We want to add a magnetic fillet-welding carriage to the range: a small tractor that clings to the plate and carries an ordinary MIG torch along a T-joint, with no rail to lay. Our dealers sell to steel fabricators whose welders now do metres of fillet by hand. Plan on 400 a year. It's a mid-priced product: it mustn't look or feel cheap, but dealers won't stock it if it costs like a robot.

It should weld at 100 to 1100 mm/min, on fillets up to 8 mm leg, on flat plate from 5 mm thick. It carries the customer's torch with its hanging cable, 3 kg together, on necks of 16 to 22 mm. The welder needs 40 mm of adjustment up and down and 40 mm in and out, a work angle from 40 to 55 degrees off the plate, and 8 degrees of push or drag. Height, distance and work angle must be adjustable while the arc burns. A dragging hose can pull back with 120 N and it still has to keep going. It must pass over spatter and ridges 3 mm high. One person must get it off the plate by hand with no more than 180 N.

People use it between stiffeners, so keep it within 270 mm along the weld and 330 mm high with the cable support lowered. The whole kit should weigh no more than 8.5 kg. It runs from 110 or 230 V mains, but only low voltage may reach the carriage. It should switch the torch itself, and stop with the arc off if it gets stuck or reaches the end of the plate. It's for indoor use, with spatter, grinding dust and plate at up to 60 °C under it.

## Design

**1. The loads that set the sizes**

The drive must give more than 120 N at the tyres. The torch hangs 3 kg, about 30 N, on the adjusters. The magnet must hold enough for traction, yet let go at 180 N of hand force. A roller that catches on a tack weld can stop the carriage, so one guide arm must bear the full stall force.

**2. Holding on: four fixed magnets**

Weight alone loses: with a friction of 0.35, 120 N needs 343 N on the tyres, or 35 kg. An electromagnet lets go when power fails. A release lever adds a mechanism that the hand force doesn't call for.

Four N42SH blocks, 50 x 25 x 8 mm, sit under a 4 mm steel plate with alternating poles. I estimate 410 N on 5 mm plate, still to be measured. Their faces are 6 mm above the work. The pan below them is stainless, so it doesn't short-circuit the field.

The carriage tips off over the operator's wheels. The magnets act 56 mm from the tyre edge and the grip is 282 mm up: (410 x 56 + 68 x 75) / 282 = about 100 N, or about 120 N with a torch fitted and the slides run out.

**3. Drive: one gearmotor, two chains, four driven wheels**

The gearmotor gives 3 N m at 11.4 rpm. Coupled straight to a 60 mm wheel it would pull only 3 / 0.03 = 100 N. A chain from 11 to 19 teeth gives 173 N, about 165 N after losses, and 11.4 x 11/19 x 188.5 = 1240 mm/min. A second chain joins the axles.

- The motor chain pulls 3 / 0.0113 = 266 N on the gearbox shaft. A bridge on the motor plate carries the shaft's end in a bearing, so the sprocket isn't overhung.
- Slots in the motor plate tighten the first chain. An acetal shoe with a jack screw tightens the second, whose axle centres are fixed.
- A wheel carries 127 N on average, 14 mm outside its bearing's middle. That puts 18 MPa in the 10 mm axle.
- An encoder closes the speed loop: 369 x 12 pulses per output turn give about 68 a second at 100 mm/min.

**4. Chassis: a channel and a milled case**

A single casting would need a pattern and still need its bearing seats machined. At 400 a year I use a sawn aluminium channel as the deck, 181 x 145 mm, with a milled case screwed under it. Opposite bearing seats are reamed through together. The case screws lie clear of the control box and column, so the drive comes off with both in place.

**5. Following the joint: two rollers on the web**

A seam sensor would need a motorised slide. Two brass rollers on slotted arms need only the web. The leading arm is set shorter, so the carriage steers gently into it. Raised fully, the rollers' lower faces are 9.6 mm above the plate and clear an 8 mm fillet.

Flat work angles move the wire outward. At 40° with both slides at their inner and lower ends it lands 256 mm from the deck's operator edge, and the rollers reach 259 mm in the first screw holes. A second pair of holes takes them to 304 mm.

The motor current is limited to 3.6 N m, so the carriage pushes with at most 3.6 x 19/11 / 0.03 = 207 N. On one roller at full reach, that bends the slotted bar to about 210 MPa. S235 yields at 235 MPa, and the roller sits lower than the bar, so some twist comes on top. The two together must be worked out before release, with S355 for the bar if they pass the yield, and tested.

**6. Aiming the torch under the arc**

- **Height and distance:** two dovetail slides with 90 mm ways and a shared 40 mm saddle give 50 mm each. Gibs take up wear. M8 screws move 1.25 mm a turn and lock themselves.
- **Work angle:** a clamped pivot would drop the torch when loosened. A 24:1 worm turns it 15° per knob turn. A disc spring presses a friction collar with 830 N, and 830 x 0.4 x 7.8 mm = 2.6 N m, about 3 N m with the rub at the spring's shim, holds the torch still within the gear's backlash. A 3 kg load at the clamp needs about 1.1 N m.
- **Push or drag:** the clamp swings 10° each way in a curved slot.
- **Clamp:** a hinged jaw on a threaded eye stays parallel on necks of 14 to 25 mm. A phenolic plate and bushes insulate it from the carriage.

**7. Post, grip and hose**

Someone will haul straight up, so the grip is sized for 360 N. The 25 x 5 mm S355 post is weakest at its M6 hole: 360 x 47.5 / 79 = 216 MPa. A link and hook on friction joints carry the hose's weight. Its drag would be too much for them: magnets and weight keep the wheels down only while 120 N pulls below (410 + 68) x 52 / 120 = 207 mm, and a level or raised arm is higher. With the arm drooping the hose pulls at about 175 mm, but the slotted link then sees about 120 x 100 / 36 = 333 MPa, close to the yield of S355.

So a folded 3 mm steel bracket at the deck's operator edge takes the drag, 50 mm above the plate, where the hose runs below the control box's sockets. Two band clips from the kit, 20 to 32 mm, pass through its slots and hold hoses of 18 to 28 mm, with slack left up to the hook.

**8. Power and stopping**

Mains on the carriage is ruled out, so a separate earthed box makes 24 V. The run switch cuts both the motor bridge and the torch relay. Inductive switches look at the plate 13.5 mm ahead of each axle and block travel and arc when the plate ends. A stall ends both after half a second without encoder pulses.

The leads of the motor and the right-hand end switch are clipped clear of the chains. With the left-hand switch's lead they rise through a grommet into the control box.

**9. Making it at 400 a year**

- Laser-cut and folded sheet: boxes, pan, guard, post and brackets. There are no press tools.
- Milled aluminium: case, column, cross slide and swivel housing. The saddle is milled C45 steel.
- Turned: axles, hubs, screws, rollers, bush and plug. The worm is turned and the bronze wheel hobbed.
- Moulded: nitrile tyres, vulcanised straight on to the hubs. At 1600 a year they justify a simple mould.
- Bought: gearmotor, chains, sprockets, bearings, magnets, end switches, power module, handles, knobs, connectors and the hose's band clips.

**10. Assembly and service**

1. Fix the chain shoe and the motor with its bridge under the deck, then the case.
2. Slide the axles through their sprockets, pin these, press in the bearings and close the chains.
3. Fit magnets, pan, guard, wheels, loop handle and guide arms.
4. Build up column, slides, swivel and clamp.
5. Fit the control box, board and panel, then hose bracket, post, cable link, grip and hook rail.
6. Build the supply box and test its earth and insulation.

The axle chain's jack screw is reached from above through the deck.

**11. Check against the brief**

- Speed: top speed met, 1240 mm/min available. Steadiness at 100 mm/min is to be tested.
- Hose pull of 120 N: met by the drive, 165 N, and the wheels stay down, as the hose bracket takes the pull at 50 mm and they would lift only above 207 mm. A 28 mm hose pulls 96 mm beside the wheels' middle, though, and turns the carriage with 120 x 0.096 = 11.5 N m. The trailing roller leans on the web against that with about 11.5 / (0.096 + 0.052) = 78 N, which the leading tyres must hold sideways. They carry (410 + 68) / 2 - 120 x 50 / 104 = 181 N then, and at a friction of 0.35 hold only 63 N, so the trailing tyres must help. All four must also pull 120 N, out of 0.35 x (410 + 68) = 167 N. Whether the grip is enough for both has to be worked out, with stronger magnets if it isn't, and is to be tested, as are tyre grip on scale and dust and the band clips' hold on the hose.
- Fillet leg of 8 mm: met, 9.6 mm clear.
- Torch necks: met, 14 to 25 mm. The swivel holds the 3 kg, with 2.6 N m of friction against 1.1 N m; steadiness of the loaded slides is to be tested.
- Slides: met, 50 mm each. Fully in and down at a steep angle, the torch bracket must be raised in its slot, or the clamp strikes the deck notch.
- Work angle: met, 35 to 60°, with the guide arms in the outer holes for flat angles. Height, distance and work angle each have a knob that turns without loosening a lock, so they can be trimmed under the arc.
- Push or drag: met, 10°.
- Ridges of 3 mm: missed where one lifts the carriage's leading end. The 4 mm under the end switches clears the ridge, but the leading switch rises to 4 + 3 x 117.5 / 104 = 7.4 mm, beyond its 6 mm range, and stops the carriage. Ridges up to about 1.7 mm pass at that nominal range, and only about 0.7 mm at the 81 % of it that such switches assure. Both switches must have a 10 mm range, which assures 10 x 0.81 = 8.1 mm; flush ones are usually M18, and only about 16 mm is free between axle and pan wall, so case, magnet plate and pan must make room for them, and the stop at the plate's end has to be worked out again.
- Hand release: met by calculation, about 120 N at the grip and about 150 N at the loop handle, with a torch, on 5 mm plate. Thicker plate holds harder: the grip has room for 60 x 282 / 56 = 302 N more pull, the loop handle for less. That pull has to be worked out. To be measured.
- Length 242 mm and height 295 mm: met.
- Mass: not shown. The estimate of 7.7 kg leaves 0.8 kg for what the model lacks: mains and 24 V leads, band clips, larger switches and roller sensors. These must be added up.
- Supply: met. The module takes 85 to 264 V, and the carriage gets 24 V.
- Torch switching and the stop at the plate's end: provided, to be tested. Stop when stuck: missed as drawn. It works only if the tyres grip up to 207 N, a friction of 207 / (410 + 68 + 30) = 0.41. At the 0.35 used above they slip first, and then the encoder keeps counting and the arc stays on. Both guide rollers must get a pulse sensor, so that drive and arc also end when neither roller turns while the motor does; one alone would stop a sound run at the joint's ends, where a roller can be 96 - 65.5 = 30.5 mm off the web. How finely they must count at 100 mm/min has to be worked out, and whether they keep turning in dust and spatter is to be tested.
- Plate from 5 mm thick: the pull of 410 N is an estimate, to be measured.
- Plate at 60 °C: magnets rated for 150 °C; the tyres are to be tested on warm plate.
- Spatter and grinding dust: to be tested. The supply box's 3 mm vents let conductive dust in to the mains terminals, so they must be closed and the module's heat worked out.
- Price: not costed. This must be done before release, and the buyer asked for a target. Look and feel are to be judged on a prototype.

Weak spots: the end switches' short range limits the ridges that the carriage can cross. The column overhangs the loop handle and leaves about 12 mm for fingers from above, so the handle must stand further out; the length limit leaves 270 - 242 = 28 mm. The guide bar has little margin if a roller catches at full reach. The control box is open underneath at its cable entry, which must be sealed against grinding dust.

The model that follows still lacks the 10 mm switches, the rollers' sensors, the dust sealing and the deeper loop handle. I won't release it until all are in.

design.py (build123d, millimetres) builds the pieces and their assembly, and ends with product, the parts list, where each made piece names the folder of its shop programs. Its other words: bodies: what moves as one, the first standing still; joins: how the copies of a body hold; joints: a tree, each at 0 in the pose drawn; flexible: thin and springy; stops: copies that meet at the end of a range; couples: gears, screws, belts and cables; rolls: how it runs on the floor; springs: their two ends; cables: drawn only; order: each copy with the way it comes from, and how far; show: about six seconds of the product at work; along: threaded on before the wire is fixed; carries: the load of its use; yearly: how many are made in a year; spec: the ratings, loads, sizes and flows of such a product; drives: what moves each axis; tools: tool points with their payload. Part 1 of 4:

FILE: design.py
"""Magnetic fillet-welding carriage with its supply box. x runs along the weld, y toward the web, z up."""
import math
from typing import NamedTuple

from build123d import *


UP, DOWN, LEFT, RIGHT, FRONT, BACK = (0, 0, 1), (0, 0, -1), (-1, 0, 0), (1, 0, 0), (0, -1, 0), (0, 1, 0)
SIDES = (-1, 1)
PITCH = {2.5: 0.45, 3: 0.5, 4: 0.7, 5: 0.8, 6: 1, 8: 1.25}  # ISO metric coarse
CLEAR = {2.5: 2.9, 3: 3.4, 4: 4.5, 5: 5.5, 6: 6.6, 8: 8.5}
SINK = 6.9  # countersink for ISO 10642 M3
WASHER = {3: (3.2, 7, 0.5), 4: (4.3, 9, 0.8), 5: (5.3, 10, 1), 6: (6.4, 12, 1.6)}  # ISO 7089: bore, outside, thickness
CLINCH = {3: (4.2, 6.3, 1.5), 4: (5.4, 7.9, 2), 5: (6.4, 8.7, 2)}  # self-clinching nuts: hole, body, height
RUN = 0.04  # play of a running fit, taken off the shaft
SLIP = 0.02  # play of a hub on its seat
PRESS = 0.02  # taken off a hole for a press fit; half of it for a bearing
LEAD_IN = 0.3  # chamfer at the mouth of a reamed bore
RELIEF = 2  # width of a thread's relief groove

DECK_L, DECK_W, DECK_T, DECK_Z, SKIRT_Z = 181, 145, 7, 68, 18
UNDER_Z, MID_Y = DECK_Z - DECK_T, DECK_W / 2
CASE_L, CASE_W, CASE_WALL, CASE_BACK, CASE_H = 165, 99, 10, 6, UNDER_Z - SKIRT_Z
CASE_Y0, CASE_Y1 = MID_Y - CASE_W / 2, MID_Y + CASE_W / 2
NOTCH_W, NOTCH_R = 66, 4.5  # torch, clamp and bracket dip through here at any running angle
MOTOR_ROOM, CHAIN_ROOM, CHAIN_ROOM_Y, ROOM_R = 124, 157, 84, 7  # inside of the case
MOTOR_GATE = 31  # opening for the motor's tail in the near wall
PAN_L, PAN_W, PAN_Z, PAN_T = 150, 97, 4.5, 1.2
GUARD_W, GUARD_T, GUARD_Y, GUARD_Z, GUARD_EARS, GUARD_DEEP = 31, 1, 0, 18.5, 52, 18

# Travel drive: 04C chains, 11 teeth on the motor and 19 on the axles
CHAIN_PITCH, ROLLER_D, LINK_H, TOOTH_W, SPROCKET_L = 6.35, 3.3, 6, 2.8, 11
AXLE_TEETH, MOTOR_TEETH, AXLE_LINKS, MOTOR_LINKS = 19, 11, 52, 32
AXLE_CHAIN_Y, MOTOR_CHAIN_Y, SPROCKET_HUB, SPROCKET_PIN = 111, 96, 20, 5.5
PINION_L, PINION_HUB, PINION_SET = 7.5, 14, 3.7
WHEELBASE, CHAIN_SAG = 104, 8.7  # the shoe presses the top run of a new axle chain down so far
WHEEL_D, WHEEL_W, HUB_D, HUB_BOSS, DISH_D, DISH_FLOOR_D, DISH_DEEP = 60, 20, 47.5, 0.5, 44, 27, 8
TREADS, TREAD_W, TREAD_DEEP, TYRE_EDGE = 48, 1.2, 1, 1.5
AXLE_D, AXLE_Z, AXLE_STUD, KEY_W, KEY_L, KEY_SUNK = 10, WHEEL_D / 2, 8, 3, 8, 1.8  # keys DIN 6885
BEARING_D, BEARING_W, BEARING_LIP, BEARING_FLANGE = 19, 7, 1.5, 21  # 63800 with a flange
HUB_SEAT = CASE_W / 2 + BEARING_LIP  # from the axle's middle to the hub
HUB_L = HUB_BOSS + WHEEL_W - DISH_DEEP
KEY_AT = HUB_SEAT + HUB_L / 2
AXLE_MID_D, AXLE_FLOAT = 12, 0.1  # the middle carries the sprockets, and its shoulders lie between the bearings
MOTOR_AT = (-0.9, 86.5, 37)  # middle of the gearbox's face with the chain tight
GEARBOX_D, GEARBOX_L, MOTOR_D, MOTOR_L, ENCODER_L, MOTOR_BOSS, MOTOR_PCD = 36, 39, 28, 38, 7.5, 22, 28
GEARBOX_RATIO, ENCODER_PULSES, DIAL_SPEEDS = 369, 12, (100, 1100)  # pulses a turn of the armature; travel in mm/min
MOTOR_SHAFT, MOTOR_FLAT, MOTOR_SHAFT_L = 8, 3, 19
MOUNT_W, MOUNT_T, MOUNT_FOOT, MOUNT_DROP, MOUNT_SHIFT = 64, 3, 21, 18, 4  # motor plate
# A bridge on the motor plate carries the end of the gearbox's shaft in a flanged 688 bearing, which takes two thirds of the chain's pull
BRIDGE_L, BRIDGE_W, BRIDGE_H, BRIDGE_T, BRIDGE_FOOT, BRIDGE_BOSS, BRIDGE_BLEND = 56, 10, 16, 4, 9, 24, 8
OUTBOARD_D, OUTBOARD_W, OUTBOARD_LIP, OUTBOARD_FLANGE = 16, 5, 1.1, 18
# Chain tensioner: a screw in the shoe pushes against the deck and two pull; 6.5 mm more of gap takes up 1 % of wear
SHOE_L, SHOE_W, SHOE_R, SHOE_GAP, SHOE_SCREWS, KEY_HOLE = 28, 9, 30, 2, [(-8, 0), (8, 0)], 2.6
# Four fixed magnets, north and south in turn, pull about 410 N on a 5 mm plate. The carriage is tipped off them, and set down over the same
# two wheels, by 100 N on the grip toward the operator or 150 N up on the loop handle
MAGNET, MAGNET_PITCH, YOKE_L, YOKE_W, YOKE_T, YOKE_Y = (25, 50, 8), 27, 147, 52, 4, 59
# End switches, inductive, M12 x 1: they look down through the pan ahead of the wheels, and conduct only while they see the plate
END_X, END_D, END_L, END_GAP, END_BAY = 65.5, 12, 35, 4, 14

# Guide arms
GUIDE_L, GUIDE_W, GUIDE_H, GUIDE_Z, GUIDE_IN, GUIDE_OUT = 172, 11, 13, 26.5, 3, 33
GUIDE_SCREWS_Y, GUIDE_EDGE = (40, 110), 1
GUIDE_SPARE_Y = (85, 135)  # with the wing screws in these the arm comes out by 22 to 78; a work angle of 35 degrees needs 52
HEAD_W, HEAD_T, HEAD_H, HEAD_GROOVE, HEAD_PITCH = 28, 10, 21, 2, 9.5
STAY_W, STAY_T, STAY_Z, STAY_TOP, STAY_L, ROLLER_Y = 32, 2, 15, 53, 42, 32
ROLLER_LIFT = (-9.5, 3)  # up to clear a 9 mm fillet; below -4 only along a plate's edge
GUIDE_ROLLER_D, GUIDE_ROLLER_H, ROLLER_BORE = 28, 8, 8
HOOD_W, HOOD_T, HOOD_L, HOOD_H = 36.4, 1, 26, 12
HANDLE_L, HANDLE_W, HANDLE_PITCH, HANDLE_SEAT, HANDLE_Z, HANDLE_H = 130, 20, 112, 10, 55, 34

# Control box and supply box, folded from sheet steel; the longer supply box is thicker, to bear tumbling
SHEET, SUPPLY_T, FLANGE, FLANGE_SCREW = 1, 1.2, 12, 7.5
BOX_AT, BOX_W, BOX_D, BOX_FRONT, BOX_H, BOX_LIP, SLOPE = (-70, 0, DECK_Z), 60, 102, 50, 120, 12, 45
SLOPE_L = (BOX_H - BOX_FRONT) / math.sin(math.radians(SLOPE))
RIDGE_Y = SLOPE_L * math.cos(math.radians(SLOPE))
BOX_SCREWS = [(-7, 56), (23, 56), (8, 25)]
GROMMET_AT, GROMMET_HOLE, GROMMET_BORE, GROMMET_D = (17, 74), 15, 12, 19  # the plugs pass through it
BOX_SIDE_SCREWS = [(FLANGE_SCREW, 41), (BOX_D - FLANGE_SCREW, 10), (BOX_D - FLANGE_SCREW, 110)]
PANEL_W, PANEL_L, PANEL_T = BOX_W - 0.4, 96, 1.5
SEAL_W, SEAL_L, SEAL_SQUEEZE = 4, 74.5, 1.2  # foam strips on the sides, under the panel's edges from lip to lip
PANEL_SCREWS = [(24.5 * a, SLOPE_L / 2 + 43.5 * b) for a in SIDES for b in SIDES]
TOGGLES, LAMP_AT, DIAL_AT = [(-14.5, 76), (14.5, 76), (14.5, 31)], (-14.5, 31), (0, 52.5)
TICKS, TICK_R, DIAL_SWEEP, TOGGLE_PIVOT, TOGGLE_THROW = 21, (10, 12, 13.5), 300, 6.9, 12.5
DIAL_LUG = 7.8  # keeps the potentiometer from turning
POWER_SOCKET_AT, TRIGGER_SOCKET_AT, SOCKET_D, SOCKET_PCD = (-10.5, 24), (17, 28.5), 22, 30
BOARD_W, BOARD_H, BOARD_T, BOARD_AT, BOARD_EDGE, PILLAR = 56, 68, 1.6, (60, 42), 4, 8
BOARD_HOLES = [(a * (BOARD_W / 2 - BOARD_EDGE), b * (BOARD_H / 2 - BOARD_EDGE)) for a in SIDES for b in SIDES]
# Keyed sockets on the board: middle, pins, pitch and the turn of the row
PLUGS = {"supply": ((-23.5, -18), 2, 2.5, 90), "trigger": ((-22.5, 2), 2, 7.92, 90), "lamp": ((-13.5, 29.5), 2, 1.5, 0), "arc": ((-5.5, 29.5), 2, 2, 0),
         "speed": ((3.5, 29.5), 3, 1.5, 0), "direction": ((13.5, 29.5), 3, 2, 0), "run": ((23.5, 19), 2, 2.5, 90), "motor": ((23.5, -11), 5, 2.5, 90),
         "right end": ((2, -29.5), 3, 2.5, 0), "left end": ((14, -29.5), 3, 2.5, 0)}
SUPPLY_AT, SUPPLY_W, SUPPLY_D, SUPPLY_H, FOOT_H = (174, -10, 11), 80, 150, 68, 11
SUPPLY_SCREWS = [(y, z) for y in (FLANGE_SCREW, SUPPLY_D - FLANGE_SCREW) for z in (8, 55)]
SUPPLY_FEET = [(26.5 * a, SUPPLY_D / 2 + 57 * b) for a in SIDES for b in SIDES]
SUPPLY_SOCKET_AT, FUSE_AT = (-16.5, 32.5), (25, 35)
INLET_Z, INLET_CUT, EARTH_AT, MODULE, MODULE_PITCH = 33, (27.5, 40), (-29, 120), (51, 78, 28), 55
COVER_EARTH_AT, TOOTHED_T, LUG_T = (122, 45), 0.5, 0.8
INLET_PINS = [(-7, -10), (0, -7), (7, -10)]  # neutral, earth, live
VENTS, VENT_PITCH, VENT = 9, 9, (3, 30)

# Carry post and cable arm
POST_AT, POST_W, POST_T, POST_FOOT, GRIP_Z, PIVOT_Z = (-32.5, 60.5, DECK_Z), 25, 5, 42.5, 214, 181
POST_SCREWS_X, GRIP_L, GRIP_D, GRIP_CORE = (14.5, 36.5), 86, 23.5, 11
LINK_L, LINK_W, LINK_T, LINK_TAIL, LINK_DROOP = 120, 20, 4, 10, 22.5
LINK_BORE, LINK_SLIDE = 6.5, (-10, 100)  # the link turns on the crank screw, which slides in its slot between these places
FRICTION = (6.4, 20, 1)  # lining washers under both joints of the link: bore, outside, thickness
CRANK_D, CRANK_PIVOT, CRANK_TONGUE, CRANK_L, CRANK_BALL = 9, 13.5, 3.5, 31, 12.4  # the handle swings over its screw, to pass the grip's nut
CRANK_LEANS, ELBOW_CRANK_DROOP = (6, 12), 25
SLEEVE_D, SLEEVE_L, RAIL_X, RAIL_W, RAIL_T, RAIL_L, RAIL_DROP, RAIL_RISE = 20, 22, 18, 20, 6, 78, 1.5, 7
HOOK_Y, HOOK_TRAVEL, HOOK_WIRE, HOOK_CROWN, HOOK_SIDE, HOOK_TIP, STUD_HEAD = 22, 46, 3, (40, 22), (12.5, 152), 3, 3
# Hose bracket: takes the hose's drag below the control box's sockets. The two band clips that go through its slots are not drawn, nor is the hose
HOSE_W, HOSE_T, HOSE_OUT, HOSE_FOOT, HOSE_DROP, HOSE_SLOT = 44, 3, 10, 18, 33, (11, 2.5)
HOSE_SCREWS, HOSE_SLOTS = [(14 * s, 12) for s in SIDES], [(12 * a, 8 * b - 18) for a in SIDES for b in SIDES]

# Slides: both have the same 60 degree dovetail, gib, screw and nut
FOOT_X, FOOT_Y, FOOT_T, PAD_T, PAD_X1 = (57, 100), (42, 135), 13, 2, 88
FOOT_SCREWS = [(66, 60), (86.5, 60), (66, 122)]
COLUMN_AT = (80, 112, DECK_Z + PAD_T + FOOT_T)
WAY_L, WAY_T, COLUMN_W, COLUMN_BASE_T, COLUMN_STEP, CROSS_W = 90, 18, 46, 21, 34, 47
DOVE_W, DOVE_DEEP, DOVE_LEAN, DOVE_PLAY, GIB_W, GIB_ROOM = 20, 5, math.tan(math.radians(30)), 0.05, 3, 0.2
CHANNEL_W, CHANNEL_DEEP, SCREW_DEEP, NUT_D, JOURNAL = 14, 15, 8, 13, 6
GIB_SCREWS, GIB_SCREW_DEEP = (15, 45, 75), 2.6
PLATE_T, PLATE_SCREWS, CAP_W, CAP_X, CAP_R = 6, [(11, -13), (11, 13)], 38, (-1.5, 15.5), 3.5
COLUMN_SCREWS, COLUMN_DOWELS = [(13, 15 * s) for s in SIDES], [(7.5, 19.5 * s) for s in SIDES]
COLUMN_PAD_HOLES = [(18.5 * s, z) for s in SIDES for z in (5, 29)]
DOWEL_D, DOWEL_L = 3, 8  # pressed into one piece, a slip fit in the other
SADDLE, SADDLE_WEB, TONGUE_H, RELIEF_W, RELIEF_DEEP = 40, 4, 4.7, 11, 2.5
SADDLE_Z, CROSS_Z = 144, 150
SADDLE_X = COLUMN_AT[0] - SADDLE_WEB / 2
CROSS_AT = (COLUMN_AT[0] - SADDLE_WEB, 158, CROSS_Z)
KNOB_D, KNOB_RIM, KNOB_DOME, KNOB_STEM, KNOB_STEM_D, KNOB_FLUTES, KNOB_CORE = 35.5, 8.5, 3, 20.5, (12.5, 14), 6, 32
KNOB_BORE, KNOB_PIN, KNOB_GAP = 16, 7, 0.7  # a wave washer in the gap takes up the end play

# Worm swivel, 24 to 1, steel on bronze in grease
SWIVEL_T, SWIVEL_H, SWIVEL_Y, BACK_T, COVER_T = 19, 45, (-30, 20), 5, 1
SWIVEL_AT = (CROSS_AT[0] - WAY_T - BACK_T - SWIVEL_T / 2, 143, CROSS_Z)
SWIVEL_SCREWS = [(y, 18.5 * s) for y in (-5, 10) for s in SIDES]
COVER_SCREWS = [(4.7, 18 * s) for s in SIDES]
SWIVEL_DOWELS = [(16.5, 9 * s) for s in SIDES]
MODULE_M, WHEEL_TEETH, WORM_PD, WORM_L, GEAR_W, BACKLASH = 1, 24, 10.4, 16, 8, 0.06
WORM_LEAD, WORM_ANGLE = math.pi * MODULE_M, math.degrees(math.atan(MODULE_M / WORM_PD))
GEAR_PD = MODULE_M * WHEEL_TEETH / math.cos(math.radians(WORM_ANGLE))
WORM_Y, WORM_CORE, WORM_SEAT, WORM_ROOM, PLUG_D = -17.25, 7.8, 14, 13, 14
GEAR_ROOM, GEAR_HUB, GEAR_BORE, SHAFT_D, TAIL_D, STOP_R, STOP_D, WORM_FLOAT = 28, 21, 10, 12, 8, 7.8, 3, 0.04
# A disc spring behind the wheel, 1.6 high when free, draws the block on to a collar of brake lining with 830 N. Its drag of 3 N m keeps the
# torch still in the gear's play, and takes 0.4 N m at the knob
DISC, DISC_H, SHIM = (12.2, 25, 0.9), 1.1, (12, 18, 0.5)  # DIN 2093 B 25 and DIN 988: bore, outside, thickness
GEAR_WALL = (SWIVEL_T - GEAR_W) / 2 - SHIM[2] - DISC_H
BUSH_D, BUSH_FLANGE, BUSH_T, BUSH_PCD, COLLAR_D, COLLAR_T = 16, 32, 2, 24.6, 19, 2
TILT, TILT_RANGE = 35, (-5, 20)  # torch from upright: work angles of 60 to 35 degrees

# Torch holder, in the tilted frame: y up the torch, z toward the operator
BLOCK_X1 = SWIVEL_AT[0] - SWIVEL_T / 2 - BUSH_T - COLLAR_T
BLOCK_W, BLOCK_Y, BLOCK_Z, BLOCK_SCREWS_Y = 17, (-28, 11), (-10, 14), (4.5, -20.5)
BLOCK_X = BLOCK_X1 - BLOCK_W / 2
END_WASHER, END_RECESS = (5.3, 15, 1), (15.5, 4)  # ISO 7093 M5, which draws the block on to the shaft's shoulder
BRACKET_T, BRACKET_LEFT, BRACKET_Y, BRACKET_SWEEP, REACH = 4, -25.5, (-60.5, -33), 14, 31
CLAMP_X, CLAMP_Y, CLAMP_PITCH, CLAMP_SWING, INSULATOR_T = -16, -43, 15, 10, 2
SLEEVE_BUSH, SLEEVE_FLANGE, SLEEVE_PLAY = 7, (12, 4), 0.2
JAW_X, JAW_W, JAW_FACE, JAW_BACK, JAW_LAND = (-29.5, 10.5), 24, -3, -15.5, -10.5
SEAT_X, SEAT_R, SEAT_DEEP, SEAT_RELIEF = -9.5, 12.5, 6.5, (4.6, 6.4)
JAW_PIN, EYE_PIN, LUG_W, FORK_W = (6.75, -10), (-25.5, 1.5), 8, 6.2
BOLT_L, BOLT_THREAD, BOLT_HEAD, BOLT_HEAD_L = 45, 28, 6, 4  # swing bolt M5, from its pin
LUG_Z = -6  # the hinge's eye is unscrewed from this lug to keep the jaws parallel: 2.5 mm for a torch of 16, 12 for one of 25
SPRING_D, SPRING_WIRE, SPRING_COILS, SPRING_L, SPRING_FREE = 9, 1.1, 6, 14.5, 20  # holds a torch while it is set; the knob then shuts it solid


class Holes(NamedTuple):
    """A pattern of like holes. depth: of the full diameter, or of the thread."""
    name: str
    way: tuple
    places: list
    d: float
    depth: float
    kind: str = "drill"  # drill, tap or ream
    blind: bool = False
    sink: float = 0  # diameter of a 90 degree countersink
    counterbore: tuple = ()
    fine: float = 0  # pitch of a fine thread

    @property
    def pitch(self):
        return self.fine or PITCH[self.d]

    @property
    def mouth(self):
        return self.sink or self.d + (2 * LEAD_IN if self.kind == "ream" else 0)

    @property
    def core(self):
        return {"drill": lambda: self.d, "ream": lambda: self.d - 0.2, "tap": lambda: self.d - self.pitch}[self.kind]()

    @property
    def core_depth(self):
        return self.depth + (0 if not self.blind or self.kind == "drill" else 1 if self.kind == "ream" else 1.7 * self.pitch)


def both_ends(name, way, places, d, depth):
    """A reamed through bore, as seen from each of its chamfered ends."""
    far = [tuple(v + w * depth for v, w in zip(p, way)) for p in places]
    return [Holes(name, way, places, d, depth, "ream"), Holes(name, tuple(-w for w in way), far, d, depth, "ream")]


def on(points, z=0):
    return [(x, y, z) for x, y in points]


def ring(pcd, count, start=0):
    return [(pcd / 2 * math.cos(a), pcd / 2 * math.sin(a)) for a in (math.radians(start + 360 * k / count) for k in range(count))]


# None lies under the control box or the column, so the drive comes off with both in place
CASE_SCREWS = [(x * s, y) for s, y in zip(SIDES, (CASE_Y1 - CASE_BACK / 2, CASE_Y0 + CASE_WALL / 2)) for x in (-33.5, 33.5, 73)]
GUARD_SCREWS = [(21 * s, 12) for s in SIDES]
MOUNT_SCREWS = [(24 * s, 74) for s in SIDES]
PAN_SCREWS = [(79.3 * a, MID_Y + 43 * b) for a in SIDES for b in SIDES]
YOKE_SCREWS = [(67 * a, YOKE_Y + 15 * b) for a in SIDES for b in SIDES]
CLIP_AT = (-28, 54)
BRIDGE_SCREWS = [s * (BRIDGE_L - BRIDGE_FOOT) / 2 for s in SIDES]
BUSH_SCREWS, STOP_PINS = ring(BUSH_PCD, 3), ring(2 * STOP_R, 2)

DECK_TOP_HOLES = [
    Holes("case screws", DOWN, on(CASE_SCREWS), CLEAR[3], DECK_T, sink=SINK),
    Holes("chain shoe screws", DOWN, [(x, AXLE_CHAIN_Y, 0) for x, _ in SHOE_SCREWS], CLEAR[3], DECK_T, sink=SINK),
    Holes("guard screws", DOWN, on(GUARD_SCREWS), 3, DECK_T, "tap"),
    Holes("way for the tension screw's key", DOWN, [(0, AXLE_CHAIN_Y, 0)], KEY_HOLE, DECK_T),
    Holes("motor plate, clip, box and hose bracket screws", DOWN,
          on([*MOUNT_SCREWS, CLIP_AT, *HOSE_SCREWS, *[(BOX_AT[0] + x, y) for x, y in BOX_SCREWS]]), 4, DECK_T, "tap"),
    Holes("post and foot screws", DOWN, on([*[(POST_AT[0] + x, POST_AT[1]) for x in POST_SCREWS_X], *FOOT_SCREWS[::2]]), 5, DECK_T, "tap"),
    Holes("foot screw over the end wall", DOWN, on(FOOT_SCREWS[1:2]), 5, 8, "tap", blind=True),
    Holes("cable way", DOWN, on([(BOX_AT[0] + GROMMET_AT[0], GROMMET_AT[1])]), GROMMET_D + 1, DECK_T),
]
DECK_END_HOLES = [
    *[Holes("guide screws", (-s, 0, 0), [(s * DECK_L / 2, y, GUIDE_Z - DECK_Z) for y in (*GUIDE_SCREWS_Y, *GUIDE_SPARE_Y)], 5, DECK_T, "tap")
      for s in SIDES],
    Holes("handle screws", LEFT, [(DECK_L / 2, MID_Y + s * HANDLE_PITCH / 2, HANDLE_Z - DECK_Z) for s in SIDES], 5, DECK_T, "tap"),
]
CASE_HOLES = [
    Holes("deck screws", DOWN, on(CASE_SCREWS, CASE_H), 3, 10.5, "tap", blind=True),
    Holes("pan screws", UP, on(PAN_SCREWS), 3, 6.5, "tap", blind=True),
    Holes("magnet plate screws", UP, on(YOKE_SCREWS), 4, 9.5, "tap", blind=True),
]
YOKE_HOLES = [Holes("end switches", DOWN, [(s * END_X, 0, YOKE_T) for s in SIDES], END_D, YOKE_T, "tap", fine=1)]
BEARING_SEATS = both_ends("bearing seats M7", BACK, [(s * WHEELBASE / 2, CASE_Y0, AXLE_Z - SKIRT_Z) for s in SIDES], BEARING_D - PRESS / 2, CASE_W)
PAN_HOLES = [Holes("pan screws", DOWN, on([(x, y - MID_Y) for x, y in PAN_SCREWS], SKIRT_Z - PAN_Z), CLEAR[3], PAN_T),
             Holes("end switches", DOWN, [(s * END_X, YOKE_Y - MID_Y, PAN_T) for s in SIDES], END_D + 1, PAN_T)]
MOUNT_HOLES = [Holes("gearbox screws", FRONT, [(x, MOUNT_T, z) for x, z in ring(MOTOR_PCD, 4, 45)], CLEAR[3], MOUNT_T, sink=SINK),
               Holes("bridge screws", BACK, [(x, 0, 0) for x in BRIDGE_SCREWS], CLEAR[4], MOUNT_T)]
BRIDGE_HOLES = [Holes("motor plate screws", UP, [(x, 0, 0) for x in BRIDGE_SCREWS], 4, 8.5, "tap", blind=True),
                *both_ends("bearing seat M7", DOWN, [(0, 0, BRIDGE_H)], OUTBOARD_D - PRESS / 2, BRIDGE_T)]
AXLE_PINS = [MID_Y - y + SPROCKET_PIN for y in (AXLE_CHAIN_Y, MOTOR_CHAIN_Y)]
AXLE_HOLES = [Holes("sprocket pins", LEFT, [(AXLE_MID_D / 2, 0, z) for z in AXLE_PINS], 3, AXLE_MID_D)]
GUIDE_HOLES = [Holes("head screw", FRONT, [(0, GUIDE_L, 0)], 4, 10.5, "tap", blind=True)]
HEAD_HOLES = [Holes("screw into the bar", BACK, [(0, 0, 0)], CLEAR[4], HEAD_T - HEAD_GROOVE),
              Holes("upper screw", BACK, [(0, 0, HEAD_PITCH)], 4, HEAD_T - HEAD_GROOVE, "tap")]
POST_HOLES = [Holes("foot screws", DOWN, [(x, 0, POST_T) for x in POST_SCREWS_X], CLEAR[5], POST_T),
              Holes("crank screw", RIGHT, [(0, 0, PIVOT_Z)], 6, POST_T, "tap")]
SLEEVE_HOLES = [Holes("crank screw", UP, [(0, 0, 0)], 6, 12.5, "tap", blind=True)]
FOOT_HOLES = [Holes("deck screws", DOWN, [(x - COLUMN_AT[0], y - COLUMN_AT[1], 0) for x, y in FOOT_SCREWS], CLEAR[5], FOOT_T, counterbore=(10, 5.5)),
              Holes("tail of the height screw", DOWN, [(SCREW_DEEP, 0, 0)], JOURNAL, FOOT_T, "ream"),
              Holes("dowels", DOWN, on(COLUMN_DOWELS), DOWEL_D - PRESS, DOWEL_L / 2, "ream", blind=True),
              Holes("column screws", UP, on(COLUMN_SCREWS, -FOOT_T), CLEAR[5], FOOT_T, counterbore=(10, 5.5))]
PAD_HOLES = Holes("deck screws", DOWN, on([p[:2] for p in FOOT_HOLES[0].places[::2]], PAD_T), CLEAR[5], PAD_T)
GIB_FLANK = DOVE_W / 2 + DOVE_PLAY + GIB_W + GIB_ROOM


def gib_holes(width):
    return Holes("gib screws", FRONT, [(GIB_SCREW_DEEP, width / 2, z) for z in GIB_SCREWS], 3, width / 2 - GIB_FLANK, "tap")


COLUMN_HOLES = [Holes("cap screws", DOWN, on(PLATE_SCREWS, WAY_L), 3, 7, "tap", blind=True),
                Holes("foot screws", UP, on(COLUMN_SCREWS), 5, 10, "tap", blind=True), gib_holes(COLUMN_W),
                Holes("dowels", UP, on(COLUMN_DOWELS), DOWEL_D + SLIP, DOWEL_L / 2 + 1, "ream", blind=True),
                Holes("holes in the pad", LEFT, [(COLUMN_BASE_T, y, z) for y, z in COLUMN_PAD_HOLES], 2.5, 3, blind=True)]
CROSS_HOLES = [Holes("front plate screws", DOWN, on(PLATE_SCREWS, WAY_L), 3, 7, "tap", blind=True),
               Holes("rear plate screws", UP, on(PLATE_SCREWS), 3, 7, "tap", blind=True), gib_holes(CROSS_W),
               Holes("swivel screws", LEFT, [(WAY_T, z, CROSS_AT[1] - SWIVEL_AT[1] - y) for y, z in SWIVEL_SCREWS], 3, 7, "tap", blind=True)]
PLATE_HOLES = [Holes("screws", DOWN, on(PLATE_SCREWS, PLATE_T), CLEAR[3], PLATE_T, sink=SINK),
               *both_ends("journal", DOWN, [(SCREW_DEEP, 0, PLATE_T)], JOURNAL, PLATE_T)]
NUT_HOLES = [Holes("slide screw", LEFT, [(NUT_D / 2, 0, SCREW_DEEP)], 8, NUT_D, "tap")]
SCREW_HOLES = [Holes("knob pin", LEFT, [(JOURNAL / 2, 0, PLATE_T + KNOB_GAP + KNOB_PIN)], 2, JOURNAL)]
KNOB_HOLES = [Holes("bore", UP, [(0, 0, 0)], JOURNAL, KNOB_BORE + 0.5, "ream", blind=True),
              Holes("pin", LEFT, [(KNOB_STEM_D[1] / 2, 0, KNOB_PIN)], 2, KNOB_STEM_D[1])]
SWIVEL_HOLES = [Holes("screws into the cross slide", RIGHT, [(-SWIVEL_T / 2, y, z) for y, z in SWIVEL_SCREWS], CLEAR[3], SWIVEL_T,
                      counterbore=(6, 5)),
                Holes("bush screws", RIGHT, [(-SWIVEL_T / 2, y, z) for y, z in BUSH_SCREWS], 2.5, GEAR_WALL, "tap"),
                Holes("cover screws", BACK, [(x, SWIVEL_Y[0], z) for x, z in COVER_SCREWS], 2.5, 4, "tap", blind=True),
                Holes("grease hole", BACK, [(0, SWIVEL_Y[0], 0)], 6, WORM_Y - SWIVEL_Y[0] - 5)]
SWIVEL_BORES = [Holes("seat of the bush", RIGHT, [(-SWIVEL_T / 2, 0, 0)], BUSH_D, SWIVEL_T, "ream"),
                Holes("dowels", LEFT, [(SWIVEL_T / 2, y, z) for y, z in SWIVEL_DOWELS], DOWEL_D - PRESS, DOWEL_L / 2, "ream", blind=True)]
PLUG_L, PLUG_NOSE, PLUG_SLOT = 8, (10, 2), 1.6
BACK_HOLES = [Holes("tail bearing", UP, [(0, 0, 0)], TAIL_D, BACK_T, "ream"), Holes("screws", UP, on(SWIVEL_SCREWS), CLEAR[3], BACK_T),
              Holes("dowels", UP, on(SWIVEL_DOWELS), DOWEL_D + SLIP, BACK_T, "ream")]
BUSH_HOLES = [Holes("screws", UP, on(BUSH_SCREWS, -BUSH_T), CLEAR[2.5], BUSH_T)]
WORM_TURN = 121  # where the knob's pin points
WORM_HOLES = [Holes("knob pin", LEFT, [(JOURNAL / 2, 0, SWIVEL_H / 2 + KNOB_GAP + KNOB_PIN)], 2, JOURNAL)]
GEAR_END = SWIVEL_T / 2 - 0.4  # room for the lining's wear
GEAR_PIN = (GEAR_W / 2 + GEAR_END) / 2
GEAR_HOLES = [Holes("stop pins", DOWN, on(STOP_PINS, GEAR_END), STOP_D - PRESS, GEAR_END + GEAR_W / 2, "ream"),
              Holes("cross pin", FRONT, [(0, GEAR_HUB / 2, GEAR_PIN)], 3, GEAR_HUB)]
SHAFT_STEP, SHAFT_END = BLOCK_X1 - SWIVEL_AT[0], SWIVEL_T / 2 + BACK_T - 0.3
SHAFT_NOSE = SHAFT_STEP - BLOCK_W + END_RECESS[1] + 0.3
SHAFT_HOLES = [Holes("cross pin", FRONT, [(0, GEAR_BORE / 2, GEAR_PIN)], 3, GEAR_BORE),
               Holes("end screw", UP, [(0, 0, SHAFT_NOSE)], 5, 8.5, "tap", blind=True)]
SHAFT_FLAT, SHAFT_FLAT_END = 4, SHAFT_STEP - 4.5
BLOCK_HOLES = [Holes("shaft", LEFT, [(BLOCK_W / 2, 0, 0)], GEAR_BORE, BLOCK_W, "ream"),
               Holes("bracket screws", DOWN, [(0, y, BLOCK_Z[1]) for y in BLOCK_SCREWS_Y], 5, 6.3, "tap", blind=True),
               Holes("set screw", UP, [(0, 0, BLOCK_Z[0])], 5, -BLOCK_Z[0] - SHAFT_FLAT, "tap")]
JAW_TOP = BLOCK_Z[1] - INSULATOR_T
CLAMP_SCREWS = [(CLAMP_X, 0), (CLAMP_X + CLAMP_PITCH, 0)]
FIXED_JAW_HOLES = [Holes("pin of the swing bolt", FRONT, [(EYE_PIN[0], JAW_W / 2, EYE_PIN[1])], 3, JAW_W),
                   Holes("clamp screws", DOWN, on(CLAMP_SCREWS, JAW_TOP), 5, 6.3, "tap", blind=True),
                   Holes("hinge eye", UP, [(JAW_PIN[0], 0, LUG_Z)], 5, JAW_TOP - LUG_Z, "tap")]
MOVING_JAW_HOLES = [Holes("hinge pin", FRONT, [(JAW_PIN[0], JAW_W / 2, JAW_PIN[1])], 3, JAW_W)]
HINGE_EYE_HOLES = [Holes("hinge pin", FRONT, [(0, LUG_W / 2, 0)], 3.1, LUG_W)]
BOLT_HOLES = [Holes("pin", FRONT, [(0, BOLT_HEAD / 2, 0)], 3.1, BOLT_HEAD)]

# Turned outlines as (diameter, z), with a third number for the radius of an arc that ends there
AXLE_END = HUB_SEAT + HUB_L + 0.1  # the nut seats on the axle, and doesn't load the bearings
JOURNAL_K5, AXLE_SHOULDER = AXLE_D + 0.005, HUB_SEAT - BEARING_W - AXLE_FLOAT / 2  # the bearings' seats
AXLE_RELIEF = 4.6
AXLE_HALF = [(AXLE_MID_D - SLIP, AXLE_SHOULDER - LEAD_IN), (AXLE_MID_D - SLIP - 2 * LEAD_IN, AXLE_SHOULDER), (JOURNAL_K5, AXLE_SHOULDER),
             (JOURNAL_K5, HUB_SEAT), (AXLE_D - SLIP, HUB_SEAT), (AXLE_D - SLIP, AXLE_END - 0.4), (AXLE_D - 0.8, AXLE_END), (AXLE_RELIEF, AXLE_END),
             (AXLE_RELIEF, AXLE_END + RELIEF), (6, AXLE_END + RELIEF), (6, AXLE_END + AXLE_STUD - 0.7), (AXLE_RELIEF, AXLE_END + AXLE_STUD)]
AXLE_OUTLINE = [(d, -z) for d, z in AXLE_HALF[::-1]] + AXLE_HALF
HUB_FACE = HUB_BOSS + WHEEL_W
HUB_OUTLINE = [(14, 0), (14, HUB_BOSS), (HUB_D, HUB_BOSS), (HUB_D, HUB_FACE)]
HUB_DISH = [(AXLE_D, HUB_L), (DISH_FLOOR_D, HUB_L), (DISH_D, HUB_FACE)]
ROLLER_OUTLINE = [(GUIDE_ROLLER_D - 2, 0), (GUIDE_ROLLER_D, 1), (GUIDE_ROLLER_D, GUIDE_ROLLER_H - 1), (GUIDE_ROLLER_D - 2, GUIDE_ROLLER_H)]
ROLLER_ROOM = GUIDE_ROLLER_H + 0.4
ROLLER_PIN_OUTLINE = [(12, -ROLLER_ROOM - 2), (12, -ROLLER_ROOM), (ROLLER_BORE - 2 * RUN, -ROLLER_ROOM), (ROLLER_BORE - 2 * RUN, 0), (3.9, 0),
                      (3.9, RELIEF), (5, RELIEF), (5, 8.4), (3.8, 9)]
SLEEVE_OUTLINE = [(SLEEVE_D - 1, 0), (SLEEVE_D, 0.5), (SLEEVE_D, SLEEVE_L)]
STUD_OUTLINE = [(9, -STUD_HEAD), (9, 0), (3.9, 0), (3.9, RELIEF), (5, RELIEF), (5, 17.4), (3.8, 18)]
JOURNAL_D = JOURNAL - RUN
SCREW_TOP, SCREW_THREAD = PLATE_T + KNOB_GAP + KNOB_BORE, (3 - WAY_L, -6)
SCREW_OUTLINE = [(JOURNAL_D - 0.8, -WAY_L - 5), (JOURNAL_D, -WAY_L - 4.6), (JOURNAL_D, 3 - WAY_L), (6.4, 3 - WAY_L), (8, 3.8 - WAY_L), (8, 0),
                 (JOURNAL_D, 0), (JOURNAL_D, SCREW_TOP - 0.4), (JOURNAL_D - 0.8, SCREW_TOP)]
NUT_SUNK = 1
NUT_OUTLINE = [(NUT_D - RUN - 0.8, -NUT_SUNK), (NUT_D - RUN, 0.4 - NUT_SUNK), (NUT_D - RUN, CHANNEL_DEEP - 0.9),
               (NUT_D - RUN - 0.8, CHANNEL_DEEP - 0.5)]
KNOB_TOP = KNOB_STEM + KNOB_RIM
KNOB_OUTLINE = [(KNOB_STEM_D[0], 0), (KNOB_STEM_D[1], KNOB_STEM), (KNOB_D - 1, KNOB_STEM), (KNOB_D, KNOB_STEM + 0.5), (KNOB_D, KNOB_TOP - 1.5),
                (KNOB_CORE - 1, KNOB_TOP), (0, KNOB_TOP + KNOB_DOME, 42)]
WORM_TOP, WORM_OD = SWIVEL_H / 2 + KNOB_GAP + KNOB_BORE, WORM_PD + 2 * MODULE_M
WORM_FOOT, WORM_NECK = PLUG_L - SWIVEL_H / 2 + WORM_FLOAT / 2, WORM_SEAT - WORM_FLOAT / 2  # the plug sets this end play
WORM_OUTLINE = [(JOURNAL_D - 0.8, WORM_FOOT - 7), (JOURNAL_D, WORM_FOOT - 6.6), (JOURNAL_D, WORM_FOOT), (WORM_CORE, WORM_FOOT),
                (WORM_CORE, -WORM_L / 2 - 1), (WORM_OD, -WORM_L / 2 + 1.5), (WORM_OD, WORM_L / 2 - 1.5), (WORM_CORE, WORM_L / 2 + 1),
                (WORM_CORE, WORM_NECK), (JOURNAL_D, WORM_NECK), (JOURNAL_D, WORM_TOP - 0.4), (JOURNAL_D - 0.8, WORM_TOP)]
PLUG_OUTLINE = [(PLUG_NOSE[0], -PLUG_NOSE[1]), (PLUG_NOSE[0], 0), (PLUG_D - 1.4, 0), (PLUG_D, 0.7), (PLUG_D, PLUG_L - 0.7), (PLUG_D - 1.4, PLUG_L)]
GEAR_OD = GEAR_PD + 2 * MODULE_M
GEAR_OUTLINE = [(GEAR_OD, -GEAR_W / 2), (GEAR_OD, GEAR_W / 2), (GEAR_HUB, GEAR_W / 2), (GEAR_HUB, GEAR_END)]
SHAFT_OUTLINE = [(GEAR_BORE - 1, SHAFT_NOSE), (GEAR_BORE - SLIP, SHAFT_NOSE + 0.5), (GEAR_BORE - SLIP, SHAFT_STEP), (SHAFT_D - RUN, SHAFT_STEP),
                 (SHAFT_D - RUN, -GEAR_W / 2), (GEAR_BORE - SLIP, -GEAR_W / 2), (GEAR_BORE - SLIP, GEAR_END - 0.2), (TAIL_D - RUN, GEAR_END - 0.2),
                 (TAIL_D - RUN, SHAFT_END - 0.4), (TAIL_D - RUN - 0.8, SHAFT_END)]
BUSH_L = GEAR_WALL - 0.1
BUSH_OUTLINE = [(BUSH_FLANGE, -BUSH_T), (BUSH_FLANGE, 0), (BUSH_D - SLIP, 0), (BUSH_D - SLIP, BUSH_L - 0.4), (BUSH_D - SLIP - 0.8, BUSH_L)]
EYE_HEAD, EYE_TIP = LUG_Z - JAW_PIN[1], JAW_TOP - JAW_PIN[1] - 0.2
HINGE_EYE_OUTLINE = [(LUG_W, -3.5), (LUG_W, EYE_HEAD), (3.9, EYE_HEAD), (3.9, EYE_HEAD + RELIEF), (5, EYE_HEAD + RELIEF), (5, EYE_TIP - 0.6),
                     (3.8, EYE_TIP)]
BOLT_OUTLINE = [(3.8, -BOLT_L), (5, 0.6 - BOLT_L), (5, -BOLT_HEAD_L - 0.5), (BOLT_HEAD, -BOLT_HEAD_L), (BOLT_HEAD, BOLT_HEAD_L - BOLT_HEAD / 2),
                (0, BOLT_HEAD_L, BOLT_HEAD / 2)]
INSULATOR_BUSH_OUTLINE = [(SLEEVE_BUSH, 0.2 - BRACKET_T), (SLEEVE_BUSH, 0), (SLEEVE_FLANGE[0], 0), SLEEVE_FLANGE]
INSULATOR_BORE, COLLAR_BORE = 5.2, 12.2
INSULATOR_HOLES = Holes("clamp screws", DOWN, on(CLAMP_SCREWS, INSULATOR_T), INSULATOR_BORE, INSULATOR_T)
HUB_BORE = both_ends("bore", DOWN, [(0, 0, HUB_FACE)], AXLE_D, HUB_FACE)
GUIDE_ROLLER_BORE = both_ends("bore", DOWN, [(0, 0, GUIDE_ROLLER_H)], ROLLER_BORE, GUIDE_ROLLER_H)
BUSH_BORE = both_ends("bore", DOWN, [(0, 0, BUSH_L)], SHAFT_D, BUSH_L + BUSH_T)
WHEEL_BORE = both_ends("bore", DOWN, [(0, 0, GEAR_END)], GEAR_BORE, GEAR_END + GEAR_W / 2)
PLUG_BORE = [Holes("bore", DOWN, [(0, 0, PLUG_L)], JOURNAL, PLUG_L + PLUG_NOSE[1], "ream")]

STAND, HANG = (Align.CENTER, Align.CENTER, Align.MIN), (Align.CENTER, Align.CENTER, Align.MAX)


def at(point, z=UP, x=None):
    """The place at a point whose z points along z."""
    return Location(Plane(point, x_dir=x or (BACK if abs(z[0]) > 0.9 else RIGHT), z_dir=z))


def bore(patterns):
    """Cuts hole patterns into the piece that is being built."""
    for h in patterns:
        with Locations(*[at(p, tuple(-v for v in h.way)) for p in h.places]):
            Cylinder(h.d / 2, h.depth, align=HANG, mode=Mode.SUBTRACT)
            if h.blind:
                Cylinder(h.core / 2, h.core_depth, align=HANG, mode=Mode.SUBTRACT)
                with Locations((0, 0, -h.core_depth)):
                    Cone(0, h.core / 2, 0.3 * h.core, align=HANG, mode=Mode.SUBTRACT)
            if h.mouth > h.d:
                Cone(0, h.mouth / 2, h.mouth / 2, align=HANG, mode=Mode.SUBTRACT)
            if h.counterbore:
                Cylinder(h.counterbore[0] / 2, h.counterbore[1], align=HANG, mode=Mode.SUBTRACT)


def half_section(outline, bore_d=0):
    """The sketch that is revolved about z, from (diameter, z) points and a plain bore."""
    points = [(bore_d, outline[0][1]), *outline, (bore_d, outline[-1][1]), (bore_d, outline[0][1])]
    with BuildSketch(Plane.XZ) as section:
        with BuildLine():
            for a, b in zip(points, points[1:]):
                if len(b) > 2:
                    RadiusArc((a[0] / 2, a[1]), (b[0] / 2, b[1]), -b[2])
                elif a[:2] != b:
                    Line((a[0] / 2, a[1]), (b[0] / 2, b[1]))
        make_face()
    return section.sketch


def folded(plane, path, t, r):
    """The section of a folded strip: path is its outer face with sharp corners, the metal lies to its left."""
    path = [Vector(p) for p in path]
    ways = [(b - a).normalized() for a, b in zip(path, path[1:])]
    lefts = [Vector(-w.Y, w.X) for w in ways]
    with BuildSketch(plane) as section:
        with BuildLine():
            for depth in (0, t):
                last = path[0] + lefts[0] * depth
                for corner, u, v, m, n in zip(path[1:], ways, ways[1:], lefts, lefts[1:]):
                    reach = r + t if u.cross(v).Z > 0 else -r
                    centre = corner + (m + n) * (reach / (1 + m.dot(n)))
                    start, middle, end = (centre - w * (reach - depth) for w in (m, (m + n).normalized(), n))
                    Line(last, start)
                    ThreePointArc(start, middle, end)
                    last = end
                Line(last, path[-1] + lefts[-1] * depth)
            Line(path[0], path[0] + lefts[0] * t)
            Line(path[-1], path[-1] + lefts[-1] * t)
        make_face()
    return section.sketch


def block(x, y, z, mode=Mode.ADD):
    """A box between two values on each axis."""
    with Locations((min(x), min(y), min(z))):
        Box(abs(x[1] - x[0]), abs(y[1] - y[0]), abs(z[1] - z[0]), align=Align.MIN, mode=mode)


def span(size, middle=0):
    return middle - size / 2, middle + size / 2


def pierce(plane, places, d, depth):
    """Round holes through sheet that lies within depth of the plane."""
    with Locations(*[plane.location * Pos(p) for p in places]):
        Cylinder(d / 2, 2 * depth, mode=Mode.SUBTRACT)


# ---------------------------------------------------------------- chassis and travel drive

def torch_notch():
    with BuildSketch() as notch:
        with Locations((0, DECK_W)):
            RectangleRounded(NOTCH_W, 2 * (DECK_W - CASE_Y1), NOTCH_R)
    return notch.sketch


def make_deck():
    with BuildPart() as deck:
        block(span(DECK_L), (0, DECK_W), (SKIRT_Z - DECK_Z, 0))
        block(span(DECK_L - 2 * DECK_T), (0, DECK_W), (SKIRT_Z - DECK_Z, -DECK_T), Mode.SUBTRACT)
        extrude(torch_notch(), amount=-DECK_T, mode=Mode.SUBTRACT)
        bore(DECK_TOP_HOLES + DECK_END_HOLES)
    return deck.part


def case_room():
    with BuildSketch() as room:
        with Locations((0, CASE_Y0 + CASE_WALL)):
            Rectangle(MOTOR_ROOM, CASE_W - CASE_WALL - CASE_BACK, align=(Align.CENTER, Align.MIN))
        with Locations((0, CHAIN_ROOM_Y)):
            Rectangle(CHAIN_ROOM, CASE_Y1 - CASE_BACK - CHAIN_ROOM_Y, align=(Align.CENTER, Align.MIN))
        fillet(room.vertices(), ROOM_R)
        with Locations((0, YOKE_Y)):
            SlotCenterToCenter(2 * END_X, END_BAY)
    return room.sketch


def motor_gate():
    with BuildSketch(Plane.XZ.offset(-CASE_Y0)) as gate:
        with Locations((MOTOR_AT[0], CASE_H)):
            SlotCenterToCenter(2 * (UNDER_Z - MOTOR_AT[2]), MOTOR_GATE, rotation=90)
    return gate.sketch


def make_drive_case():
    with BuildPart() as case:
        block(span(CASE_L), (CASE_Y0, CASE_Y1), (0, CASE_H))
        extrude(case_room(), amount=CASE_H, mode=Mode.SUBTRACT)
        extrude(motor_gate(), amount=-CASE_WALL, mode=Mode.SUBTRACT)
        bore(BEARING_SEATS + CASE_HOLES)
    return case.part


def make_bottom_pan():
    deep, bend = SKIRT_Z - PAN_Z, 2 * PAN_T
    hat = [(-CASE_L / 2, deep - PAN_T), (-PAN_L / 2, deep - PAN_T), (-PAN_L / 2, 0), (PAN_L / 2, 0), (PAN_L / 2, deep - PAN_T),
           (CASE_L / 2, deep - PAN_T)]
    sides = [(-PAN_W / 2, deep - 0.5), (-PAN_W / 2, 0), (PAN_W / 2, 0), (PAN_W / 2, deep - 0.5)]
    with BuildPart() as pan:
        extrude(folded(Plane.XZ, hat, PAN_T, PAN_T), amount=PAN_W / 2 - bend, both=True)
        extrude(folded(Plane.YZ, sides, PAN_T, PAN_T), amount=PAN_L / 2 - bend - 1, both=True)
        bore(PAN_HOLES)
    return pan.part


def make_motor_guard():
    drop = UNDER_Z - GUARD_Z
    with BuildPart() as guard:
        extrude(folded(Plane.YZ, [(GUARD_DEEP, 0), (0, 0), (0, GUARD_W / 2 - drop)], GUARD_T, GUARD_T), amount=GUARD_W / 2, both=True)
        with Locations(at((0, 0, GUARD_W / 2 - drop), BACK)):
            Cylinder(GUARD_W / 2, GUARD_T, align=STAND)
        with BuildSketch():
            with Locations((0, GUARD_SCREWS[0][1] - GUARD_Y)):
                RectangleRounded(GUARD_EARS, 2 * (GUARD_DEEP - GUARD_SCREWS[0][1] + GUARD_Y), 2)
        extrude(amount=-GUARD_T)
        pierce(Plane.XY, [(x, y - GUARD_Y) for x, y in GUARD_SCREWS], CLEAR[3], GUARD_T)
    return guard.part


def make_motor_plate():
    top = UNDER_Z - MOTOR_AT[2]
    with BuildPart() as plate:
        extrude(folded(Plane.YZ, [(MOUNT_T, -MOUNT_DROP), (MOUNT_T, top), (-MOUNT_FOOT, top)], MOUNT_T, MOUNT_T), amount=MOUNT_W / 2, both=True)
        fillet(plate.edges().filter_by(Axis.Y).group_by(Axis.Z)[0], 8)
        pierce(Plane.XZ, [(0, 0)], MOTOR_BOSS + 0.3, MOUNT_T)
        with BuildSketch(Plane.XY.offset(top)):  # slots to tighten the motor chain
            with Locations(*[(x, y - MOTOR_AT[1]) for x, y in MOUNT_SCREWS]):
                SlotCenterToCenter(MOUNT_SHIFT, CLEAR[4])
        extrude(amount=-MOUNT_T, mode=Mode.SUBTRACT)
        bore(MOUNT_HOLES)
    return plate.part

def make_bearing_bridge():
    with BuildPart() as bridge:
        with BuildSketch() as outline:
            RectangleRounded(BRIDGE_L, BRIDGE_W, 2)
            Circle(BRIDGE_BOSS / 2)
            fillet(outline.vertices().filter_by(lambda v: abs(v.X) < BRIDGE_BOSS / 2), BRIDGE_BLEND)
        extrude(amount=BRIDGE_H)
        block(span(BRIDGE_L - 2 * BRIDGE_FOOT), span(BRIDGE_L), (0, BRIDGE_H - BRIDGE_T), Mode.SUBTRACT)
        bore(BRIDGE_HOLES)
    return bridge.part


def pitch_radius(teeth):
    return CHAIN_PITCH / 2 / math.sin(math.pi / teeth)


SHOE_Z = AXLE_Z + pitch_radius(AXLE_TEETH) + LINK_H / 2 - CHAIN_SAG
SHOE_H = UNDER_Z - SHOE_GAP - SHOE_Z
SHOE_HOLES = [Holes("pull screws", DOWN, on(SHOE_SCREWS, SHOE_H), 3, SHOE_H, "tap"), Holes("tension screw", DOWN, [(0, 0, SHOE_H)], 4, SHOE_H, "tap")]


def shoe_side():
    with BuildSketch(Plane.XZ) as side:
        Rectangle(SHOE_L, SHOE_H, align=(Align.CENTER, Align.MIN))
        with Locations((0, SHOE_R)):
            Circle(SHOE_R, mode=Mode.INTERSECT)
        fillet(side.vertices().filter_by(lambda v: abs(v.X) > 1), 1.5)
    return side.sketch


def make_chain_shoe():
    with BuildPart() as shoe:
        extrude(shoe_side(), amount=SHOE_W / 2, both=True)
        bore(SHOE_HOLES)
    return shoe.part


def make_magnet_plate():
    with BuildPart() as plate:
        with BuildSketch():
            RectangleRounded(YOKE_L, YOKE_W, 4)
            with Locations(*[(x, y - YOKE_Y) for x, y in YOKE_SCREWS]):
                Circle(CLEAR[4] / 2, mode=Mode.SUBTRACT)
        extrude(amount=YOKE_T)
        bore(YOKE_HOLES)
    return plate.part


def key_seats():
    with BuildSketch(Plane.YZ.offset(AXLE_D / 2)) as seats:
        with Locations((0, -KEY_AT), (0, KEY_AT)):
            SlotOverall(KEY_L, KEY_W, rotation=90)
    return seats.sketch


def make_axle():
    with BuildPart() as axle:
        revolve(half_section(AXLE_OUTLINE), Axis.Z)
        extrude(key_seats(), amount=-KEY_SUNK, mode=Mode.SUBTRACT)
        bore(AXLE_HOLES)
    return axle.part


KEYWAY_TOP = AXLE_D / 2 + 1.4


def make_wheel_hub():
    with BuildPart() as hub:
        revolve(half_section(HUB_OUTLINE), Axis.Z)
        bore(HUB_BORE)
        revolve(half_section(HUB_DISH), Axis.Z, mode=Mode.SUBTRACT)
        block((0, KEYWAY_TOP), span(KEY_W), (0, HUB_L), Mode.SUBTRACT)
    return hub.part


def make_tyre():
    with BuildPart() as tyre:
        revolve(half_section([(WHEEL_D - 2 * TYRE_EDGE, HUB_BOSS), (WHEEL_D, HUB_BOSS + TYRE_EDGE), (WHEEL_D, HUB_FACE - TYRE_EDGE),
                              (WHEEL_D - 2 * TYRE_EDGE, HUB_FACE)], HUB_D), Axis.Z)
        with PolarLocations(WHEEL_D / 2, TREADS):
            Box(2 * TREAD_DEEP, TREAD_W, HUB_FACE, align=STAND, mode=Mode.SUBTRACT)
    return tyre.part


# ---------------------------------------------------------------- guide arms

GUIDE_SLOT = (GUIDE_SCREWS_Y[0] - GUIDE_OUT - 2.5, GUIDE_SCREWS_Y[1] + GUIDE_IN + 2.5)


def make_guide_bar():
    with BuildPart() as bar:
        with BuildSketch(Plane.YZ) as side:
            Rectangle(GUIDE_L, GUIDE_H, align=(Align.MIN, Align.CENTER))
            fillet(side.vertices().group_by(Axis.X)[0], 1.5)
            with Locations((sum(GUIDE_SLOT) / 2, 0)):
                SlotOverall(GUIDE_SLOT[1] - GUIDE_SLOT[0], 5.3, mode=Mode.SUBTRACT)
        extrude(amount=GUIDE_W / 2, both=True)
        with BuildSketch(Plane.XZ):
            RectangleRounded(GUIDE_W, GUIDE_H, GUIDE_EDGE)
        extrude(amount=-GUIDE_L, mode=Mode.INTERSECT)
        bore(GUIDE_HOLES)
    return bar.part


def make_guide_head():
    with BuildPart() as head:
        with BuildSketch(Plane.XZ.offset(HEAD_GROOVE)):
            with Locations((0, (HEAD_H - GUIDE_H) / 2)):
                RectangleRounded(HEAD_W, HEAD_H, 1.5)
        extrude(amount=-HEAD_T)
        block(span(GUIDE_W + 0.1), (-HEAD_GROOVE, 0), span(2 * HEAD_H), Mode.SUBTRACT)
        bore(HEAD_HOLES)
    return head.part


def make_roller_bracket():
    top, slot_z = STAY_TOP - STAY_Z, GUIDE_Z - STAY_Z
    with BuildPart() as bracket:
        extrude(folded(Plane.YZ, [(0, top), (0, 0), (STAY_L, 0)], STAY_T, STAY_T), amount=STAY_W / 2, both=True)
        fillet(bracket.edges().filter_by(Axis.Y).group_by(Axis.Z)[-1], 7)
        fillet(bracket.edges().filter_by(Axis.Z).group_by(Axis.Y)[-1], 3)
        with BuildSketch(Plane.XZ):  # sets the roller's height
            with Locations((0, slot_z + (HEAD_PITCH - sum(ROLLER_LIFT)) / 2)):
                SlotOverall(HEAD_PITCH + ROLLER_LIFT[1] - ROLLER_LIFT[0] + 4, CLEAR[4], rotation=90)
        extrude(amount=-STAY_T, mode=Mode.SUBTRACT)
        pierce(Plane.XY, [(0, ROLLER_Y)], CLEAR[5], STAY_T)
    return bracket.part


def make_roller_hood():
    rim = [(HOOD_W / 2, HOOD_T - HOOD_H), (HOOD_W / 2, HOOD_T), (-HOOD_W / 2, HOOD_T), (-HOOD_W / 2, HOOD_T - HOOD_H)]
    with BuildPart() as hood:
        extrude(folded(Plane.XZ.offset(ROLLER_Y - STAY_L + HOOD_L / 2), rim, HOOD_T, HOOD_T), amount=HOOD_L / 2, both=True)
        pierce(Plane.XY, [(0, 0)], CLEAR[5], HOOD_T)
    return hood.part


def make_guide_roller():
    with BuildPart() as roller:
        revolve(half_section(ROLLER_OUTLINE), Axis.Z)
        bore(GUIDE_ROLLER_BORE)
    return roller.part


def make_roller_pin():
    with BuildPart() as pin:
        revolve(half_section(ROLLER_PIN_OUTLINE), Axis.Z)
    return pin.part


# ---------------------------------------------------------------- control box and supply box

PANEL_PLANE = Plane((0, 0, BOX_FRONT), x_dir=RIGHT, z_dir=(0, -math.sin(math.radians(SLOPE)), math.cos(math.radians(SLOPE))))


def side_flanges(width, y, way, z, t):
    """Both side flanges of the wall whose outer face lies at y; way points into the box."""
    path = [(-width / 2, y + way * FLANGE), (-width / 2, y), (width / 2, y), (width / 2, y + way * FLANGE)]
    extrude(folded(Plane.XY.offset(z[0]), path[::way], t, t), amount=z[1] - z[0], dir=UP)


def socket_holes(place, t):
    pierce(Plane.XZ, [place], SOCKET_D + 0.5, t)
    pierce(Plane.XZ, [(place[0] + x, place[1] + z) for x, z in ring(SOCKET_PCD, 3, 90)], CLEAR[2.5], t)


def make_control_housing():
    lip = BOX_LIP * math.sqrt(0.5)
    path = [(lip, BOX_FRONT + lip), (0, BOX_FRONT), (0, 0), (BOX_D, 0), (BOX_D, BOX_H), (RIDGE_Y, BOX_H), (RIDGE_Y - lip, BOX_H - lip)]
    with BuildPart() as housing:
        extrude(folded(Plane.YZ, path, SHEET, SHEET), amount=BOX_W / 2, both=True)
        for y, way, top, relief in ((0, 1, BOX_FRONT - 3.5, SHEET), (BOX_D, -1, BOX_H - 4, 4)):
            for s in SIDES:  # room for the flange's bend, with its relief
                block((s * (BOX_W / 2 - 2 * SHEET), s * BOX_W), (y, y + 4 * way), (0, top + relief), Mode.SUBTRACT)
            side_flanges(BOX_W, y, way, (4, top), SHEET)
        socket_holes(POWER_SOCKET_AT, SHEET)
        pierce(Plane.XZ, [TRIGGER_SOCKET_AT], 16.2, SHEET)
        pierce(Plane.XY, BOX_SCREWS, CLEAR[4], SHEET)
        pierce(Plane.XY, [GROMMET_AT], GROMMET_HOLE, SHEET)
        pierce(PANEL_PLANE, PANEL_SCREWS, CLINCH[3][0], SHEET)
        pierce(Plane.YZ, BOX_SIDE_SCREWS, CLINCH[3][0], BOX_W)
    return housing.part


def make_box_side():
    with BuildPart() as side:
        with BuildSketch() as outline:
            Polygon((0, 0), (BOX_D, 0), (BOX_D, BOX_H), (RIDGE_Y - 3, BOX_H), (0, BOX_FRONT + 3), align=None)
            fillet(outline.vertices(), 1.5)
            with Locations(*BOX_SIDE_SCREWS):
                Circle(CLEAR[3] / 2, mode=Mode.SUBTRACT)
        extrude(amount=SHEET)
    return side.part


PILLARS = [(BOARD_AT[0] + x, BOARD_AT[1] + y) for x, y in BOARD_HOLES]


def make_board_side():
    with BuildPart() as side:
        add(make_box_side())
        pierce(Plane.XY, PILLARS, CLINCH[3][0], SHEET)
    return side.part


def dial_ticks():
    """Both ends of each tick of the speed scale."""
    angles = [math.radians(90 + DIAL_SWEEP / 2 - k * DIAL_SWEEP / (TICKS - 1)) for k in range(TICKS)]
    return [[(DIAL_AT[0] + r * math.cos(a), DIAL_AT[1] + r * math.sin(a)) for r in (TICK_R[0], TICK_R[2 - k % 2])] for k, a in enumerate(angles)]


def panel_outline():
    with BuildSketch() as outline:
        with Locations((0, SLOPE_L / 2)):
            RectangleRounded(PANEL_W, PANEL_L, 2)
        for places, d in ((PANEL_SCREWS, CLEAR[3]), (TOGGLES, 6.4), ([LAMP_AT], 5), ([DIAL_AT], 7.4),
                          ([(DIAL_AT[0] - DIAL_LUG, DIAL_AT[1])], 3.4)):
            with Locations(*places):
                Circle(d / 2, mode=Mode.SUBTRACT)
    return outline.sketch
